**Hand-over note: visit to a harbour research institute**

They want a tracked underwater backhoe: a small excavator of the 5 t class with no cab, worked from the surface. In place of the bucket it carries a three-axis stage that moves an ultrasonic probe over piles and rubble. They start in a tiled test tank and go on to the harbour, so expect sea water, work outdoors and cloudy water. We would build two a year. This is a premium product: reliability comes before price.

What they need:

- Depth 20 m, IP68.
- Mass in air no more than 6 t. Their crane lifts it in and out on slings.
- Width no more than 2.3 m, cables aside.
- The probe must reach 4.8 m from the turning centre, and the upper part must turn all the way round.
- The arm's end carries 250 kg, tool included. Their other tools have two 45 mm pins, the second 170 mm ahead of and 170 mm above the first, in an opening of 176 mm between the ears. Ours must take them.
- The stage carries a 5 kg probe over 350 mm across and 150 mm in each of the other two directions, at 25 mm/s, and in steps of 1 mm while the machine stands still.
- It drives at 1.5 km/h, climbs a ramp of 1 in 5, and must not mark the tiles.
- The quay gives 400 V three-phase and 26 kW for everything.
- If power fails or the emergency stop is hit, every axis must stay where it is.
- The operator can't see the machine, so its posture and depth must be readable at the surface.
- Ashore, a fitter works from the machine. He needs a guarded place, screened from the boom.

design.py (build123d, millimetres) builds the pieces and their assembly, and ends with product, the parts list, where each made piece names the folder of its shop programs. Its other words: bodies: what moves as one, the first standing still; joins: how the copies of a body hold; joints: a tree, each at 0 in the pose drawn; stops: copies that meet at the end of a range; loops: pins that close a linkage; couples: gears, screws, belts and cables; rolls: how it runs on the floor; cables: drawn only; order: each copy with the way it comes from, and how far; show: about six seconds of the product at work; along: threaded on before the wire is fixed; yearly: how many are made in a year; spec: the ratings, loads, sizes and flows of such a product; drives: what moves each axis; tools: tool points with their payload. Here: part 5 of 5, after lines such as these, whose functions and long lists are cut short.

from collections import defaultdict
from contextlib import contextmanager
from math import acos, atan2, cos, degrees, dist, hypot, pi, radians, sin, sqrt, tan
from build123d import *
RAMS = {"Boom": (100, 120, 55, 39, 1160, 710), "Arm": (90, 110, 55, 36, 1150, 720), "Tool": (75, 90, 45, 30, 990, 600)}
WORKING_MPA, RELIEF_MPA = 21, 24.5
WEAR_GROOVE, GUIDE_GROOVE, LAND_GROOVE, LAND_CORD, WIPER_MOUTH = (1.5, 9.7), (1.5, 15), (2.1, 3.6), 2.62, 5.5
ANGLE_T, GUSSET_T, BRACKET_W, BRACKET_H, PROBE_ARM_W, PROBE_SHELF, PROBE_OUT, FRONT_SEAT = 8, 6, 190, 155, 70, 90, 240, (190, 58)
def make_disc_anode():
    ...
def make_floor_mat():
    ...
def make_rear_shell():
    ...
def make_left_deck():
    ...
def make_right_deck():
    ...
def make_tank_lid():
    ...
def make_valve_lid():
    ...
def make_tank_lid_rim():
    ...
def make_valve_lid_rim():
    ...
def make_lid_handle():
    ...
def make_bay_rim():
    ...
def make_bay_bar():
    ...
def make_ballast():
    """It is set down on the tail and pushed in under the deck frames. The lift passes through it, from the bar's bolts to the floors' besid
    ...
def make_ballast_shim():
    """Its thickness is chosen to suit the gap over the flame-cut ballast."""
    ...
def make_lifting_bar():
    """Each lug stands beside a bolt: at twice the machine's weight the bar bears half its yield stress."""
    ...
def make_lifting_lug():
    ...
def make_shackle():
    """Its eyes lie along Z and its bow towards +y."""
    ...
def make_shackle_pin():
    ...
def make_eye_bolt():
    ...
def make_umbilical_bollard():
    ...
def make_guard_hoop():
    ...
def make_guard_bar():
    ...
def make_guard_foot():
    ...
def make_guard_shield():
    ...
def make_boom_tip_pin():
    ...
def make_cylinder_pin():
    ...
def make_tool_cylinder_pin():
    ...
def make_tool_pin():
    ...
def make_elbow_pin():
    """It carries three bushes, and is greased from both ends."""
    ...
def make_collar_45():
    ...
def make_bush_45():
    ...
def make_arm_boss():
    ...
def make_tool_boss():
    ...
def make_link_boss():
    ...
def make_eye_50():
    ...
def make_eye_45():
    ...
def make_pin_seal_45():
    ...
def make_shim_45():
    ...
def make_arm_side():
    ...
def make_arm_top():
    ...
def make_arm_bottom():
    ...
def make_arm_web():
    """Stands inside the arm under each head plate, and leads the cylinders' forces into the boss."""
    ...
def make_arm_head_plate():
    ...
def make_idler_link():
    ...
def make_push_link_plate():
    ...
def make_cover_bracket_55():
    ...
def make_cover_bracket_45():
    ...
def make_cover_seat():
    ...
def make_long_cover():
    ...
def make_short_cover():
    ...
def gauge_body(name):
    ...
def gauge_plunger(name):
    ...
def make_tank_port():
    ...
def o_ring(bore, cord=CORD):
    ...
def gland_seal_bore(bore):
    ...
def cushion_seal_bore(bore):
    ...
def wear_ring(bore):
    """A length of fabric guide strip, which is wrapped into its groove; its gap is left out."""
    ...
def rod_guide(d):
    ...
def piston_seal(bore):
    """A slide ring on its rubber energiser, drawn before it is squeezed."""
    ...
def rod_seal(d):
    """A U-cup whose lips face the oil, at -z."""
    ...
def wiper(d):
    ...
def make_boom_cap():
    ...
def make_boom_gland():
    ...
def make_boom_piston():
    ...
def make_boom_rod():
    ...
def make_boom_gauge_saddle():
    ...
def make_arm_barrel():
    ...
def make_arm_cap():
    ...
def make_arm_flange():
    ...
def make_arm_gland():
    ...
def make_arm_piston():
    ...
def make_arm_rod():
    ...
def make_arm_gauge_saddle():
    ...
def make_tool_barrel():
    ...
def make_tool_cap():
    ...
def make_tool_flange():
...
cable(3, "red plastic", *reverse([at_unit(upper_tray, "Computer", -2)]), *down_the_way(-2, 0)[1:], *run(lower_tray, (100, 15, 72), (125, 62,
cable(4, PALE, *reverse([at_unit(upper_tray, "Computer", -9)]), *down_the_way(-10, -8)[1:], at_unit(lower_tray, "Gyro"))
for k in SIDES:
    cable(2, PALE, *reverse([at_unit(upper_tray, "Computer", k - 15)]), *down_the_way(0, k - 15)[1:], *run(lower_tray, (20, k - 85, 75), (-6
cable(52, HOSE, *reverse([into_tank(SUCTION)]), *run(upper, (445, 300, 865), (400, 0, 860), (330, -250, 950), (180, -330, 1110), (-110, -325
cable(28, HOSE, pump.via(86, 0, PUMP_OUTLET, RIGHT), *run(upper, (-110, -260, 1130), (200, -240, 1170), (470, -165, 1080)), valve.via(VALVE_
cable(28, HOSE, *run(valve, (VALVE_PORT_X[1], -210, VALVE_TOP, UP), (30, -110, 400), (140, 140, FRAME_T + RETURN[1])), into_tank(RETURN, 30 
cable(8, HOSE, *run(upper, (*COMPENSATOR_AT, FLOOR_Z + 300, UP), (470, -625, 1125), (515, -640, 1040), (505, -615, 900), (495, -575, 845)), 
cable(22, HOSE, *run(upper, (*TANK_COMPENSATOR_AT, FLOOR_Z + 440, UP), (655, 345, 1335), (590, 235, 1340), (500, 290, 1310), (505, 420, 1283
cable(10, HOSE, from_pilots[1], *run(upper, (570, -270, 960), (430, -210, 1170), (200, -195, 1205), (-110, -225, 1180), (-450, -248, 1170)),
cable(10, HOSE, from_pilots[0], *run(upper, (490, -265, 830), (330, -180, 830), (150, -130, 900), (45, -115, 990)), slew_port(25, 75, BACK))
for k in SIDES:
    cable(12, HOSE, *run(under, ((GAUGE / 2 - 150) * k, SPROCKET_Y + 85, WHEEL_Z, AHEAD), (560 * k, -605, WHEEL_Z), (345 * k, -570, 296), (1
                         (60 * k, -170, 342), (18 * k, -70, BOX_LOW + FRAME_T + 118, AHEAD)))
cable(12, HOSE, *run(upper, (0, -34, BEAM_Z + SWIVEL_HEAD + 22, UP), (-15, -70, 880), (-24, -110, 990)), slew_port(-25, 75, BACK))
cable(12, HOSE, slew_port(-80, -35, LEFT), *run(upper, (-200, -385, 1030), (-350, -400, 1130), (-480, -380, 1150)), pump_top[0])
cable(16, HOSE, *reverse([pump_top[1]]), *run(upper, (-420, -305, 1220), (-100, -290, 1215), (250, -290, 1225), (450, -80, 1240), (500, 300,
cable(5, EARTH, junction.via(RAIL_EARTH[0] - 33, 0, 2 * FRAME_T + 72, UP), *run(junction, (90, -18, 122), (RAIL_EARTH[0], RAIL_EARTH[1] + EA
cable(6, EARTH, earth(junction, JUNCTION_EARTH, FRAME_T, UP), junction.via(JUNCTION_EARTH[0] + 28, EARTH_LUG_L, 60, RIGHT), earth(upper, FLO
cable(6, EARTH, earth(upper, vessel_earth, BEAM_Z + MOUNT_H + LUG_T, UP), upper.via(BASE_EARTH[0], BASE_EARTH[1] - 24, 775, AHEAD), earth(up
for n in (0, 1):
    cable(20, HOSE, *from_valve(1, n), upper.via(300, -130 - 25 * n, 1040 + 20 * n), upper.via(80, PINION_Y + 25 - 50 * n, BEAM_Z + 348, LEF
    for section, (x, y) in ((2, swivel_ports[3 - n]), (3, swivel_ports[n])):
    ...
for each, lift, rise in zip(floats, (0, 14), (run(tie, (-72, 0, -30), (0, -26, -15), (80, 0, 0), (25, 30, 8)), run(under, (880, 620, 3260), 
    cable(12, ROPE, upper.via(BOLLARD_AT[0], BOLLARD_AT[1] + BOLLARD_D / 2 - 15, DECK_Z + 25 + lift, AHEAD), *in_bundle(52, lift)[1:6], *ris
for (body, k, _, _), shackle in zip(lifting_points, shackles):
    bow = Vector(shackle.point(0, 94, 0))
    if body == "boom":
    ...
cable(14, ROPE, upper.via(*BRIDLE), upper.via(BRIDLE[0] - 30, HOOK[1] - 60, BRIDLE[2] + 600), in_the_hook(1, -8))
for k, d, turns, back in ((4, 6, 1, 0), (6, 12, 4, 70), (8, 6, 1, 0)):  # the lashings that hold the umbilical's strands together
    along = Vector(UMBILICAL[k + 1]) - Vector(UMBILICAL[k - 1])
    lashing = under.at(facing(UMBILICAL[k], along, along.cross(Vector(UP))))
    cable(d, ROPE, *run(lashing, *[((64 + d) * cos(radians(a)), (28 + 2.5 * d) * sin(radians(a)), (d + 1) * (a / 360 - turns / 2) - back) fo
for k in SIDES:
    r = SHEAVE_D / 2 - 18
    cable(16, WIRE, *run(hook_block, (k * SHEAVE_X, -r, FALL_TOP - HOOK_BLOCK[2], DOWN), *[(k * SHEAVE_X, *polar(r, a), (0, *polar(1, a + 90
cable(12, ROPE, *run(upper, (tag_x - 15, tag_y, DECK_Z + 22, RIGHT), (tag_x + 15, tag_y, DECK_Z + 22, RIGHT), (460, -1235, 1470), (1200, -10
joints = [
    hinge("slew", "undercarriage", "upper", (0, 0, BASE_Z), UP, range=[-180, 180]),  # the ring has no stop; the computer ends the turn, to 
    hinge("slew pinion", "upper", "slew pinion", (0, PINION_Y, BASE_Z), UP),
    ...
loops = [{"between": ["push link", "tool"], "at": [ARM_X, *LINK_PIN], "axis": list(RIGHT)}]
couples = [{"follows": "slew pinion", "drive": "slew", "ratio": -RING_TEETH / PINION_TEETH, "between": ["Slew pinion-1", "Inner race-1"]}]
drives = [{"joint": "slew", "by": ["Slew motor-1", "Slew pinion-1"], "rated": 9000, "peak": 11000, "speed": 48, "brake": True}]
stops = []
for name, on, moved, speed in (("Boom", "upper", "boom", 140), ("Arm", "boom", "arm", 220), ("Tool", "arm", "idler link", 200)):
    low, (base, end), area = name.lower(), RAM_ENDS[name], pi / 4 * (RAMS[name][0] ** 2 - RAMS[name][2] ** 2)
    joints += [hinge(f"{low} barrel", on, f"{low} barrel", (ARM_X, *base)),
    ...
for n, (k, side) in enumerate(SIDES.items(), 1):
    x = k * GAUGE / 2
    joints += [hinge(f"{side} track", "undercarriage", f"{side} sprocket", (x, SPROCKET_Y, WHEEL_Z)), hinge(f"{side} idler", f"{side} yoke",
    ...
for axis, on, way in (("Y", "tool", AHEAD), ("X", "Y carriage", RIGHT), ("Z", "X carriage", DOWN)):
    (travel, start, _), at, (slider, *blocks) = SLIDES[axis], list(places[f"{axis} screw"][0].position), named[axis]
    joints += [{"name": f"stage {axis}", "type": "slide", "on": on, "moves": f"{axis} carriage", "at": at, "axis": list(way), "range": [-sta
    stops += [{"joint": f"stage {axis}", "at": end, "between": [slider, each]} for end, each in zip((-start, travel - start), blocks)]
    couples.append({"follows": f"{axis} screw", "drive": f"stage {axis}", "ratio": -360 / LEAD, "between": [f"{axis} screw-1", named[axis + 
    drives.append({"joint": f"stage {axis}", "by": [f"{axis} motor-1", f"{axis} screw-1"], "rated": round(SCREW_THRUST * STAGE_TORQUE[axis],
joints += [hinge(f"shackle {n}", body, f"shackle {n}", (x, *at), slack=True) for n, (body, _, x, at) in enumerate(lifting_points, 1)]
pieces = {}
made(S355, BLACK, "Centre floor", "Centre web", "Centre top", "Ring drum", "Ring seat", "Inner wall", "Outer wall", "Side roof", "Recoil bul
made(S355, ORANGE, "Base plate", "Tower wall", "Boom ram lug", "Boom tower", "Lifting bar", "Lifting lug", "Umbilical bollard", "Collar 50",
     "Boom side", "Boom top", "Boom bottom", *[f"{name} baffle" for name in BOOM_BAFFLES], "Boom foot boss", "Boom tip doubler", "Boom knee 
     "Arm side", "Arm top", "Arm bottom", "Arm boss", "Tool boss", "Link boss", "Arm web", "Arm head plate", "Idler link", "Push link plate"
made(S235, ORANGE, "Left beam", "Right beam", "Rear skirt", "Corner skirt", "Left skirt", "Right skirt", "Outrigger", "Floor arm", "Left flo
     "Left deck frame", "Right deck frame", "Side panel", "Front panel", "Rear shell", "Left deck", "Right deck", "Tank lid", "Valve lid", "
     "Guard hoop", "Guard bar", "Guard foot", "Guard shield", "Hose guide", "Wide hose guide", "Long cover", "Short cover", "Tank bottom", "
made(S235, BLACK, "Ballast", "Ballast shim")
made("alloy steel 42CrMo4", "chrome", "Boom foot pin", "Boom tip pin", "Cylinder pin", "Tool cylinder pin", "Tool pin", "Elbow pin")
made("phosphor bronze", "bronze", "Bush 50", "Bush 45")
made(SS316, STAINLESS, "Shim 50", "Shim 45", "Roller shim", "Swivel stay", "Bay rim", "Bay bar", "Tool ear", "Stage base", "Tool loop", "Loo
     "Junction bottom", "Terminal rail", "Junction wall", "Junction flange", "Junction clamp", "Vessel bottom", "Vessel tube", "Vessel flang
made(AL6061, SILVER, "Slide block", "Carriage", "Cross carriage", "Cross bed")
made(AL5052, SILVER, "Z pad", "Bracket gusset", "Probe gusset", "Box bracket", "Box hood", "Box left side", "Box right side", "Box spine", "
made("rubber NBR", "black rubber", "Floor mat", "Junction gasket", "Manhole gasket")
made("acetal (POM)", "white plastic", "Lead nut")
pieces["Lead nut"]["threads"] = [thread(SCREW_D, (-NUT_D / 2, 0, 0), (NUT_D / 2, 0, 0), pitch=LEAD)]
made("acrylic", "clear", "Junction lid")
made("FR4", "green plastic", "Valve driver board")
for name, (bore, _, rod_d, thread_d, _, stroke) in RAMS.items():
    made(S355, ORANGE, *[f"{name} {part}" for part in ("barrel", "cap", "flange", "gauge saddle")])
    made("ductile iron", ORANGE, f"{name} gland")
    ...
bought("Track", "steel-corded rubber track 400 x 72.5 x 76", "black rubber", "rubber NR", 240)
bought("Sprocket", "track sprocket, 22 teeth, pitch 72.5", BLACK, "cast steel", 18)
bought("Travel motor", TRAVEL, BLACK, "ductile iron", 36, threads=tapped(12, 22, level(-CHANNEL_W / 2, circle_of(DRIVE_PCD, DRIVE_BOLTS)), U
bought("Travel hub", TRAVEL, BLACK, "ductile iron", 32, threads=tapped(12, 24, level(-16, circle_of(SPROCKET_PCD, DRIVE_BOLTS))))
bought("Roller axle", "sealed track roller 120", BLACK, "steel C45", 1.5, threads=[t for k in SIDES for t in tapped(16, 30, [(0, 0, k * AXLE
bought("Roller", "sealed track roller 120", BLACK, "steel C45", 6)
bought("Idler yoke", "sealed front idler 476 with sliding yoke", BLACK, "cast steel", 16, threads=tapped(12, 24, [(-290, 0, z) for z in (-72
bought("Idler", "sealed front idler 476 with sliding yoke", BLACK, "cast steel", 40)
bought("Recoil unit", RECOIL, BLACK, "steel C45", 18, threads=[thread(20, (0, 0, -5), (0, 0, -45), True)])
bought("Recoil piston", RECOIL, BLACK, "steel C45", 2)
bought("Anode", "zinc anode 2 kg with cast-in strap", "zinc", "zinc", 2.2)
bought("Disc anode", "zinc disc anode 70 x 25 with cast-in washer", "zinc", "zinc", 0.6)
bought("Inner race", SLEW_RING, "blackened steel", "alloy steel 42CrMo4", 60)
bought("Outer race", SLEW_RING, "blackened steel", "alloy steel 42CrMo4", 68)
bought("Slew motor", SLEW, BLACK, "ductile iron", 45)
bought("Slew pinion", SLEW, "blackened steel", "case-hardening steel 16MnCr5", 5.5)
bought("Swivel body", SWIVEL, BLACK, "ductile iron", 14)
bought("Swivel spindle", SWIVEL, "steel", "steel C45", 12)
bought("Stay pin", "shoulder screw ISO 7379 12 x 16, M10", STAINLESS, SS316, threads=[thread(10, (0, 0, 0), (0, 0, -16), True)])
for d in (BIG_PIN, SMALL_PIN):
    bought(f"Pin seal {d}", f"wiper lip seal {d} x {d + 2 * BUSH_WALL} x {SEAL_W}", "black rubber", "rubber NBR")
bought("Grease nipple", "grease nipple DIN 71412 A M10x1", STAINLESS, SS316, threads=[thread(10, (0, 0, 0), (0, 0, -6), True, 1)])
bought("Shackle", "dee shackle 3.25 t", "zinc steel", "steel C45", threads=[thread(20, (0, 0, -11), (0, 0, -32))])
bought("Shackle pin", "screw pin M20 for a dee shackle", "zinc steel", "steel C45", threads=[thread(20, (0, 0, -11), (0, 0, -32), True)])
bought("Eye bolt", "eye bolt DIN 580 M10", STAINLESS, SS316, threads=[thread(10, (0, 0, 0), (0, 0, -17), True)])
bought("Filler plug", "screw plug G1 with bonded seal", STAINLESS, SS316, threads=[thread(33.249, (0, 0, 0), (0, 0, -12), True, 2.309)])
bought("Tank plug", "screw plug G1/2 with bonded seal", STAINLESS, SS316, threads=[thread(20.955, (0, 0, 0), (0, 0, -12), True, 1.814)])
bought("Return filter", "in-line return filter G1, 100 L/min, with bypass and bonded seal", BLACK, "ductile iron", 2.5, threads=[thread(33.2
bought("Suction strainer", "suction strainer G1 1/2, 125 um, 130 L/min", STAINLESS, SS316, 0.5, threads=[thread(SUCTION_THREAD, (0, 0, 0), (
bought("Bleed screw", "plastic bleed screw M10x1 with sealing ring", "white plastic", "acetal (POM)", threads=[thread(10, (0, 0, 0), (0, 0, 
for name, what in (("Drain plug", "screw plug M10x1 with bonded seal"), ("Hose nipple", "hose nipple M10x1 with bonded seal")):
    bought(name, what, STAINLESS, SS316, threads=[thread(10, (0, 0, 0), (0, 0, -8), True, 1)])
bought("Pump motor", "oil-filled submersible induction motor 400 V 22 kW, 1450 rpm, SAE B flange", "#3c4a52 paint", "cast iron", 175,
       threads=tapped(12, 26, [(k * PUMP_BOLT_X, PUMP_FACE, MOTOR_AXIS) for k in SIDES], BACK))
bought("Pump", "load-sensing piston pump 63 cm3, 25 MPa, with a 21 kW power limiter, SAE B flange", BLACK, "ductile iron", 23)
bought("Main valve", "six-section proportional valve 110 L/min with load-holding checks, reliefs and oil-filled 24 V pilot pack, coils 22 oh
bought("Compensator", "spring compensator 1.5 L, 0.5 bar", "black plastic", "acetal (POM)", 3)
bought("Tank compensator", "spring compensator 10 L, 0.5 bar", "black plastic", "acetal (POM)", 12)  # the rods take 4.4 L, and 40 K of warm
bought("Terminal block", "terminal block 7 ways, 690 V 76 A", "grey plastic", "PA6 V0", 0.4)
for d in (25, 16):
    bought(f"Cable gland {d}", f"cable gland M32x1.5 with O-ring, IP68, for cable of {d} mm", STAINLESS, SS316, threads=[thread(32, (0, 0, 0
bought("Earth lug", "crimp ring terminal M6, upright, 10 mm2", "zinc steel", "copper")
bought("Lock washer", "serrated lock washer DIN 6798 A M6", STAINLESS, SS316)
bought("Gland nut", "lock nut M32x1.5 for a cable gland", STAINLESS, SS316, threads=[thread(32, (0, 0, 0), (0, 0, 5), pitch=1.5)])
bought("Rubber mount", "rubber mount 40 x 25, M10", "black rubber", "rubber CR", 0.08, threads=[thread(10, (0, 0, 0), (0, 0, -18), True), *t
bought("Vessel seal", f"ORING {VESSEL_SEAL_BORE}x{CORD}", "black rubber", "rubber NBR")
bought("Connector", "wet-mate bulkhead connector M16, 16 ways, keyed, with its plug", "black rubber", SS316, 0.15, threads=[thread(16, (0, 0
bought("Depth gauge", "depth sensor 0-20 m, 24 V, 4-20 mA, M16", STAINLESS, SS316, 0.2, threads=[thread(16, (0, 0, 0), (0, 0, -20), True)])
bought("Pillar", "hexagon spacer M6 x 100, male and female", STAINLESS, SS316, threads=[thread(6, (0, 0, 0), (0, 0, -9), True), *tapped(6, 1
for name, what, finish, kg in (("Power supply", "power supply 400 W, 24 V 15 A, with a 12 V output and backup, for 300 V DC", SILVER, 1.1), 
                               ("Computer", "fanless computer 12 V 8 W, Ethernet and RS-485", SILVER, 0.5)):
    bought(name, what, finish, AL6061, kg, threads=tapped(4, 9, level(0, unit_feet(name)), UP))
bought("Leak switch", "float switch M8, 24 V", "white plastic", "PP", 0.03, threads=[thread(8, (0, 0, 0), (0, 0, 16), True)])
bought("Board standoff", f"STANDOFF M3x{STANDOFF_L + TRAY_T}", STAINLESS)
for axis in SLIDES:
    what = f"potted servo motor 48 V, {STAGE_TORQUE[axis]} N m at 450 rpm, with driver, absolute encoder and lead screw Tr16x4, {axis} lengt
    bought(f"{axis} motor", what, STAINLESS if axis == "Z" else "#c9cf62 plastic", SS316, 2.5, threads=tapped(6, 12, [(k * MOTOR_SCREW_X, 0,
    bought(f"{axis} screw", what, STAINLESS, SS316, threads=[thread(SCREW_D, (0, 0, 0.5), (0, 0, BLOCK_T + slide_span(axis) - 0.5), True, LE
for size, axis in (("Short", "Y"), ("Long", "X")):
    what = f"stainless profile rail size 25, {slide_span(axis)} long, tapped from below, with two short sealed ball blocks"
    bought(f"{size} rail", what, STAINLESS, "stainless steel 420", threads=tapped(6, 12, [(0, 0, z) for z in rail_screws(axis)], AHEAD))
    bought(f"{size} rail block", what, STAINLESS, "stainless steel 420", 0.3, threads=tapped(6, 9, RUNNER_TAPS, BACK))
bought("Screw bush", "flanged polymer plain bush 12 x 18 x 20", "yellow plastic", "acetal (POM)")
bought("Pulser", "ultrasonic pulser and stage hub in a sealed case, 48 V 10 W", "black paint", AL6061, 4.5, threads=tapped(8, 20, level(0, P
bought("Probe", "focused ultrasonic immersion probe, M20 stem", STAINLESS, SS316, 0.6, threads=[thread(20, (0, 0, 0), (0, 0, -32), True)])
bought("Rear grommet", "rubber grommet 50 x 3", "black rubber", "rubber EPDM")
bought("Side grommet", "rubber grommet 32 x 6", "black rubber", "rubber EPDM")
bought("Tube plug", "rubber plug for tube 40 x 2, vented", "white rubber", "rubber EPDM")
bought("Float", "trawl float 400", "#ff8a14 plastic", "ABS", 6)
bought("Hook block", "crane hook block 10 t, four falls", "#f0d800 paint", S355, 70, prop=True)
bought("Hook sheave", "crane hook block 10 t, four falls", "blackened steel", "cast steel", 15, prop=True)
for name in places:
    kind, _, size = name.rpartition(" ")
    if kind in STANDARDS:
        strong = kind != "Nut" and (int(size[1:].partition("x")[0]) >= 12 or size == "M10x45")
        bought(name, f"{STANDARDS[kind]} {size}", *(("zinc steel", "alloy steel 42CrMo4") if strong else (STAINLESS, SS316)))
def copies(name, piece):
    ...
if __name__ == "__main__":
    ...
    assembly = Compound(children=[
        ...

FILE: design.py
        *copies("Boom gauge saddle", make_boom_gauge_saddle()),  # Boom gauge saddle
        *copies("Boom cap", make_boom_cap()),  # Boom cap
        *copies("Eye 50", make_eye_50()),  # Eye 50
        *copies("Boom rod", make_boom_rod()),  # Boom rod
        *copies("Cover bracket 55", make_cover_bracket_55()),  # Cover bracket 55
        *copies("Cover seat", make_cover_seat()),  # Cover seat
        *copies("Boom gland", make_boom_gland()),  # Boom gland
        *copies("Rod guide 55", rod_guide(55)),  # Rod guide 55
        *copies("Rod seal 55", rod_seal(55)),  # Rod seal 55
        *copies("Wiper 55", wiper(55)),  # Wiper 55
        *copies("Gland seal 100", o_ring(gland_seal_bore(100))),  # Gland seal 100
        *copies("Cushion seal 100", o_ring(cushion_seal_bore(100))),  # Cushion seal 100
        *copies("Boom piston", make_boom_piston()),  # Boom piston
        *copies("Land seal 39", o_ring(39, LAND_CORD)),  # Land seal 39
        *copies("Piston seal 100", piston_seal(100)),  # Piston seal 100
        *copies("Wear ring 100", wear_ring(100)),  # Wear ring 100
        *copies("Set screw M6x12", set_screw(6, 12)),  # Set screw M6x12
        *copies("Cap screw M10x45", cap_screw(10, 45)),  # Cap screw M10x45
        *copies("Boom gauge", gauge_body("Boom")),  # Boom gauge
        *copies("Boom gauge plunger", gauge_plunger("Boom")),  # Boom gauge plunger
        *copies("Short cover", make_short_cover()),  # Short cover
        *copies("Bolt M8x16", bolt(8, 16)),  # Bolt M8x16
        *copies("Cylinder pin", make_cylinder_pin()),  # Cylinder pin
        *copies("Arm boss", make_arm_boss()),  # Arm boss
        *copies("Arm web", make_arm_web()),  # Arm web
        *copies("Arm bottom", make_arm_bottom()),  # Arm bottom
        *copies("Arm top", make_arm_top()),  # Arm top
        *copies("Arm side", make_arm_side()),  # Arm side
        *copies("Tool boss", make_tool_boss()),  # Tool boss
        *copies("Arm head plate", make_arm_head_plate()),  # Arm head plate
        *copies("Collar 45", make_collar_45()),  # Collar 45
        *copies("Bush 45", make_bush_45()),  # Bush 45
        *copies("Pin seal 45", make_pin_seal_45()),  # Pin seal 45
        *copies("Shim 45", make_shim_45()),  # Shim 45
        *copies("Boom tip pin", make_boom_tip_pin()),  # Boom tip pin
        *copies("Arm barrel", make_arm_barrel()),  # Arm barrel
        *copies("Arm flange", make_arm_flange()),  # Arm flange
        *copies("Arm gauge saddle", make_arm_gauge_saddle()),  # Arm gauge saddle
        *copies("Arm cap", make_arm_cap()),  # Arm cap
        *copies("Arm rod", make_arm_rod()),  # Arm rod
        *copies("Arm gland", make_arm_gland()),  # Arm gland
        *copies("Gland seal 90", o_ring(gland_seal_bore(90))),  # Gland seal 90
        *copies("Cushion seal 90", o_ring(cushion_seal_bore(90))),  # Cushion seal 90
        *copies("Arm piston", make_arm_piston()),  # Arm piston
        *copies("Land seal 36", o_ring(36, LAND_CORD)),  # Land seal 36
        *copies("Piston seal 90", piston_seal(90)),  # Piston seal 90
        *copies("Wear ring 90", wear_ring(90)),  # Wear ring 90
        *copies("Arm gauge", gauge_body("Arm")),  # Arm gauge
        *copies("Arm gauge plunger", gauge_plunger("Arm")),  # Arm gauge plunger
        *copies("Long cover", make_long_cover()),  # Long cover
        *copies("Tool barrel", make_tool_barrel()),  # Tool barrel
        *copies("Tool flange", make_tool_flange()),  # Tool flange
        *copies("Tool gauge saddle", make_tool_gauge_saddle()),  # Tool gauge saddle
        *copies("Tool cap", make_tool_cap()),  # Tool cap
        *copies("Eye 45", make_eye_45()),  # Eye 45
        *copies("Tool rod", make_tool_rod()),  # Tool rod
        *copies("Cover bracket 45", make_cover_bracket_45()),  # Cover bracket 45
        *copies("Tool gland", make_tool_gland()),  # Tool gland
        *copies("Rod guide 45", rod_guide(45)),  # Rod guide 45
        *copies("Rod seal 45", rod_seal(45)),  # Rod seal 45
        *copies("Wiper 45", wiper(45)),  # Wiper 45
        *copies("Gland seal 75", o_ring(gland_seal_bore(75))),  # Gland seal 75
        *copies("Tool piston", make_tool_piston()),  # Tool piston
        *copies("Land seal 30", o_ring(30, LAND_CORD)),  # Land seal 30
        *copies("Piston seal 75", piston_seal(75)),  # Piston seal 75
        *copies("Wear ring 75", wear_ring(75)),  # Wear ring 75
        *copies("Tool gauge", gauge_body("Tool")),  # Tool gauge
        *copies("Tool gauge plunger", gauge_plunger("Tool")),  # Tool gauge plunger
        *copies("Tool cylinder pin", make_tool_cylinder_pin()),  # Tool cylinder pin
        *copies("Push link plate", make_push_link_plate()),  # Push link plate
        *copies("Link boss", make_link_boss()),  # Link boss
        *copies("Idler link", make_idler_link()),  # Idler link
        *copies("Tool pin", make_tool_pin()),  # Tool pin
        *copies("Elbow pin", make_elbow_pin()),  # Elbow pin
        *copies("Stage base", make_stage_base()),  # Stage base
        *copies("Tool ear", make_tool_ear()),  # Tool ear
        *copies("Loop post", make_loop_post()),  # Loop post
        *copies("Loop bar", make_loop_bar()),  # Loop bar
        *copies("Tool loop", make_tool_loop()),  # Tool loop
        *copies("Tube plug", make_tube_plug()),  # Tube plug
        *copies("Disc anode", make_disc_anode()),  # Disc anode
        *copies("Bolt M8x30", bolt(8, 30)),  # Bolt M8x30
        *copies("Short rail", make_short_rail()),  # Short rail
        *copies("Short rail block", make_short_rail_block()),  # Short rail block
        *copies("Cap screw M6x20", cap_screw(6, 20)),  # Cap screw M6x20
        *copies("Carriage", make_carriage()),  # Carriage
        *copies("Cap screw M6x40", cap_screw(6, 40)),  # Cap screw M6x40
        *copies("Slide block", make_slide_block()),  # Slide block
        *copies("Y motor", make_y_motor()),  # Y motor
        *copies("Y screw", make_y_screw()),  # Y screw
        *copies("Cap screw M6x30", cap_screw(6, 30)),  # Cap screw M6x30
        *copies("Lead nut", make_lead_nut()),  # Lead nut
        *copies("Screw bush", make_screw_bush()),  # Screw bush
        *copies("Bolt M8x25", bolt(8, 25)),  # Bolt M8x25
        *copies("Cross bed", make_cross_bed()),  # Cross bed
        *copies("Long rail", make_long_rail()),  # Long rail
        *copies("Long rail block", make_long_rail_block()),  # Long rail block
        *copies("Cap screw M6x35", cap_screw(6, 35)),  # Cap screw M6x35
        *copies("X motor", make_x_motor()),  # X motor
        *copies("X screw", make_x_screw()),  # X screw
        *copies("Cross carriage", make_cross_carriage()),  # Cross carriage
        *copies("Bolt M8x40", bolt(8, 40)),  # Bolt M8x40
        *copies("Bolt M8x45", bolt(8, 45)),  # Bolt M8x45
        *copies("Box bracket", make_box_bracket()),  # Box bracket
        *copies("Bracket gusset", make_bracket_gusset()),  # Bracket gusset
        *copies("Bolt M8x20", bolt(8, 20)),  # Bolt M8x20
        *copies("Box hood", make_box_hood()),  # Box hood
        *copies("Box left side", make_box_left_side()),  # Box left side
        *copies("Box spine", make_box_spine()),  # Box spine
        *copies("Box right side", make_box_right_side()),  # Box right side
        *copies("Box handle", make_box_handle()),  # Box handle
        *copies("Z pad", make_z_pad()),  # Z pad
        *copies("Rear grommet", make_rear_grommet()),  # Rear grommet
        *copies("Side grommet", make_side_grommet()),  # Side grommet
        *copies("Cap screw M6x25", cap_screw(6, 25)),  # Cap screw M6x25
        *copies("Z motor", make_z_motor()),  # Z motor
        *copies("Z screw", make_z_screw()),  # Z screw
        *copies("Probe arm", make_probe_arm()),  # Probe arm
        *copies("Probe gusset", make_probe_gusset()),  # Probe gusset
        *copies("Probe", make_probe()),  # Probe
        *copies("Pulser", make_pulser()),  # Pulser
        *copies("Pump motor", make_pump_motor()),  # Pump motor
        *copies("Pump", make_pump()),  # Pump
        *copies("Tank compensator", make_tank_compensator()),  # Tank compensator
        *copies("Bolt M10x25", bolt(10, 25)),  # Bolt M10x25
        *copies("Tank bottom", make_tank_bottom()),  # Tank bottom
        *copies("Tank rear wall", make_tank_rear_wall()),  # Tank rear wall
        *copies("Tank front wall", make_tank_front_wall()),  # Tank front wall
        *copies("Tank top", make_tank_top()),  # Tank top
        *copies("Tank port", make_tank_port()),  # Tank port
        *copies("Suction socket", make_suction_socket()),  # Suction socket
        *copies("Manhole ring", make_manhole_ring()),  # Manhole ring
        *copies("Suction strainer", make_suction_strainer()),  # Suction strainer
        *copies("Manhole gasket", make_manhole_gasket()),  # Manhole gasket
        *copies("Manhole cover", make_manhole_cover()),  # Manhole cover
        *copies("Filler plug", make_filler_plug()),  # Filler plug
        *copies("Tank plug", make_tank_plug()),  # Tank plug
        *copies("Return filter", make_return_filter()),  # Return filter
        *copies("Main valve", make_main_valve()),  # Main valve
        *copies("Bolt M10x30", bolt(10, 30)),  # Bolt M10x30
        *copies("Compensator", make_compensator()),  # Compensator
        *copies("Junction bottom", make_junction_bottom()),  # Junction bottom
        *copies("Terminal rail", make_terminal_rail()),  # Terminal rail
        *copies("Junction wall", make_junction_wall()),  # Junction wall
        *copies("Junction flange", make_junction_flange()),  # Junction flange
        *copies("Terminal block", make_terminal_block()),  # Terminal block
        *copies("Earth lug", make_earth_lug()),  # Earth lug
        *copies("Lock washer", make_lock_washer()),  # Lock washer
        *copies("Cap screw M6x12", cap_screw(6, 12)),  # Cap screw M6x12
        *copies("Drain plug", make_drain_plug()),  # Drain plug
        *copies("Cable gland 25", make_cable_gland_25()),  # Cable gland 25
        *copies("Gland nut", make_gland_nut()),  # Gland nut
        *copies("Hose nipple", make_hose_nipple()),  # Hose nipple
        *copies("Cable gland 16", make_cable_gland_16()),  # Cable gland 16
        *copies("Lid sleeve", make_lid_sleeve()),  # Lid sleeve
        *copies("Junction gasket", make_junction_gasket()),  # Junction gasket
        *copies("Junction lid", make_junction_lid()),  # Junction lid
        *copies("Junction clamp", make_junction_clamp()),  # Junction clamp
        *copies("Bleed screw", make_bleed_screw()),  # Bleed screw
        *copies("Rubber mount", make_rubber_mount()),  # Rubber mount
        *copies("Vessel bottom", make_vessel_bottom()),  # Vessel bottom
        *copies("Vessel tube", make_vessel_tube()),  # Vessel tube
        *copies("Vessel flange", make_vessel_flange()),  # Vessel flange
        *copies("Pillar", make_pillar()),  # Pillar
        *copies("Lower tray", make_lower_tray()),  # Lower tray
        *copies("Power supply", make_power_supply()),  # Power supply
        *copies("Cap screw M4x10", cap_screw(4, 10)),  # Cap screw M4x10
        *copies("Gyro", make_gyro()),  # Gyro
        *copies("Leak switch", make_leak_switch()),  # Leak switch
        *copies("Nut M8", nut(8)),  # Nut M8
        *copies("Upper tray", make_upper_tray()),  # Upper tray
        *copies("Computer", make_computer()),  # Computer
        *copies("Board standoff", make_board_standoff()),  # Board standoff
        *copies("Valve driver board", make_valve_driver_board()),  # Valve driver board
        *copies("Cap screw M3x8", cap_screw(3, 8)),  # Cap screw M3x8
        *copies("Vessel lid", make_vessel_lid()),  # Vessel lid
        *copies("Vessel seal", make_vessel_seal()),  # Vessel seal
        *copies("Connector", make_connector()),  # Connector
        *copies("Depth gauge", make_depth_gauge()),  # Depth gauge
        *copies("Eye bolt", make_eye_bolt()),  # Eye bolt
        *copies("Ballast", make_ballast()),  # Ballast
        *copies("Bolt M20x50", bolt(20, 50)),  # Bolt M20x50
        *copies("Ballast shim", make_ballast_shim()),  # Ballast shim
        *copies("Left deck", make_left_deck()),  # Left deck
        *copies("Right deck", make_right_deck()),  # Right deck
        *copies("Bay rim", make_bay_rim()),  # Bay rim
        *copies("Bay bar", make_bay_bar()),  # Bay bar
        *copies("Tank lid", make_tank_lid()),  # Tank lid
        *copies("Lid handle", make_lid_handle()),  # Lid handle
        *copies("Tank lid rim", make_tank_lid_rim()),  # Tank lid rim
        *copies("Valve lid", make_valve_lid()),  # Valve lid
        *copies("Valve lid rim", make_valve_lid_rim()),  # Valve lid rim
        *copies("Umbilical bollard", make_umbilical_bollard()),  # Umbilical bollard
        *copies("Lifting bar", make_lifting_bar()),  # Lifting bar
        *copies("Lifting lug", make_lifting_lug()),  # Lifting lug
        *copies("Bolt M20x90", bolt(20, 90)),  # Bolt M20x90
        *copies("Rear shell", make_rear_shell()),  # Rear shell
        *copies("Bolt M8x12", bolt(8, 12)),  # Bolt M8x12
        *copies("Floor mat", make_floor_mat()),  # Floor mat
        *copies("Guard hoop", make_guard_hoop()),  # Guard hoop
        *copies("Guard bar", make_guard_bar()),  # Guard bar
        *copies("Guard foot", make_guard_foot()),  # Guard foot
        *copies("Guard shield", make_guard_shield()),  # Guard shield
        *copies("Bolt M12x35", bolt(12, 35)),  # Bolt M12x35
        *copies("Shackle", make_shackle()),  # Shackle
        *copies("Shackle pin", make_shackle_pin()),  # Shackle pin
        *copies("Float", make_float()),  # Float
        *copies("Hook block", make_hook_block()),  # Hook block
        *copies("Hook sheave", make_hook_sheave()),  # Hook sheave
    ])

product = {
    "name": "Tracked underwater backhoe robot with a three-axis stage",
    "yearly": 2,
    "pieces": pieces,
    "bodies": dict(bodies),
    "joins": joins,
    "joints": joints,
    "stops": stops,
    "loops": loops,
    "couples": couples,
    "drives": drives,
    "rolls": {"along": [0, 1, 0], "wheels": [["left track", "Sprocket-1"], ["right track", "Sprocket-2"]]},  # the sprockets roll on the tracks, not on the floor
    "tools": [{"on": "Probe-1", "at": probe_arm.point(0, PROBE_OUT, PROBE_SHELF + ANGLE_T / 2 + 100), "payload_kg": 5}],
    "cables": cables,
    "order": steps[0],
    "show": [
        {"move": {"roll": 500}, "seconds": 1.2},
        {"move": {"slew": 25, **strokes(-20, 15, 5)}, "seconds": 1.4},
        {"move": {"stage X": 250, "stage Y": 140, "stage Z": -150}, "seconds": 1.4},
        {"move": {"stage X": 0, "stage Y": 0, "stage Z": 0, "slew": -15, **strokes(-5, -35, 40)}, "seconds": 1.4},
        {"move": {"slew": 0, **strokes(0, 0, 0)}, "seconds": 1},
    ],
    "spec": {"grams": 5000000, "depth_m": 20, "volts": 400, "watts": 26000, "ip": 68, "use": "underwater, outdoor",
             "loads": [{"in": f"{name} barrel-1", "bar": 10 * RELIEF_MPA} for name in RAMS], "mates": [["Cylinder port-1", "G1/2"], ["Tank port-1", "G1"]]},
}
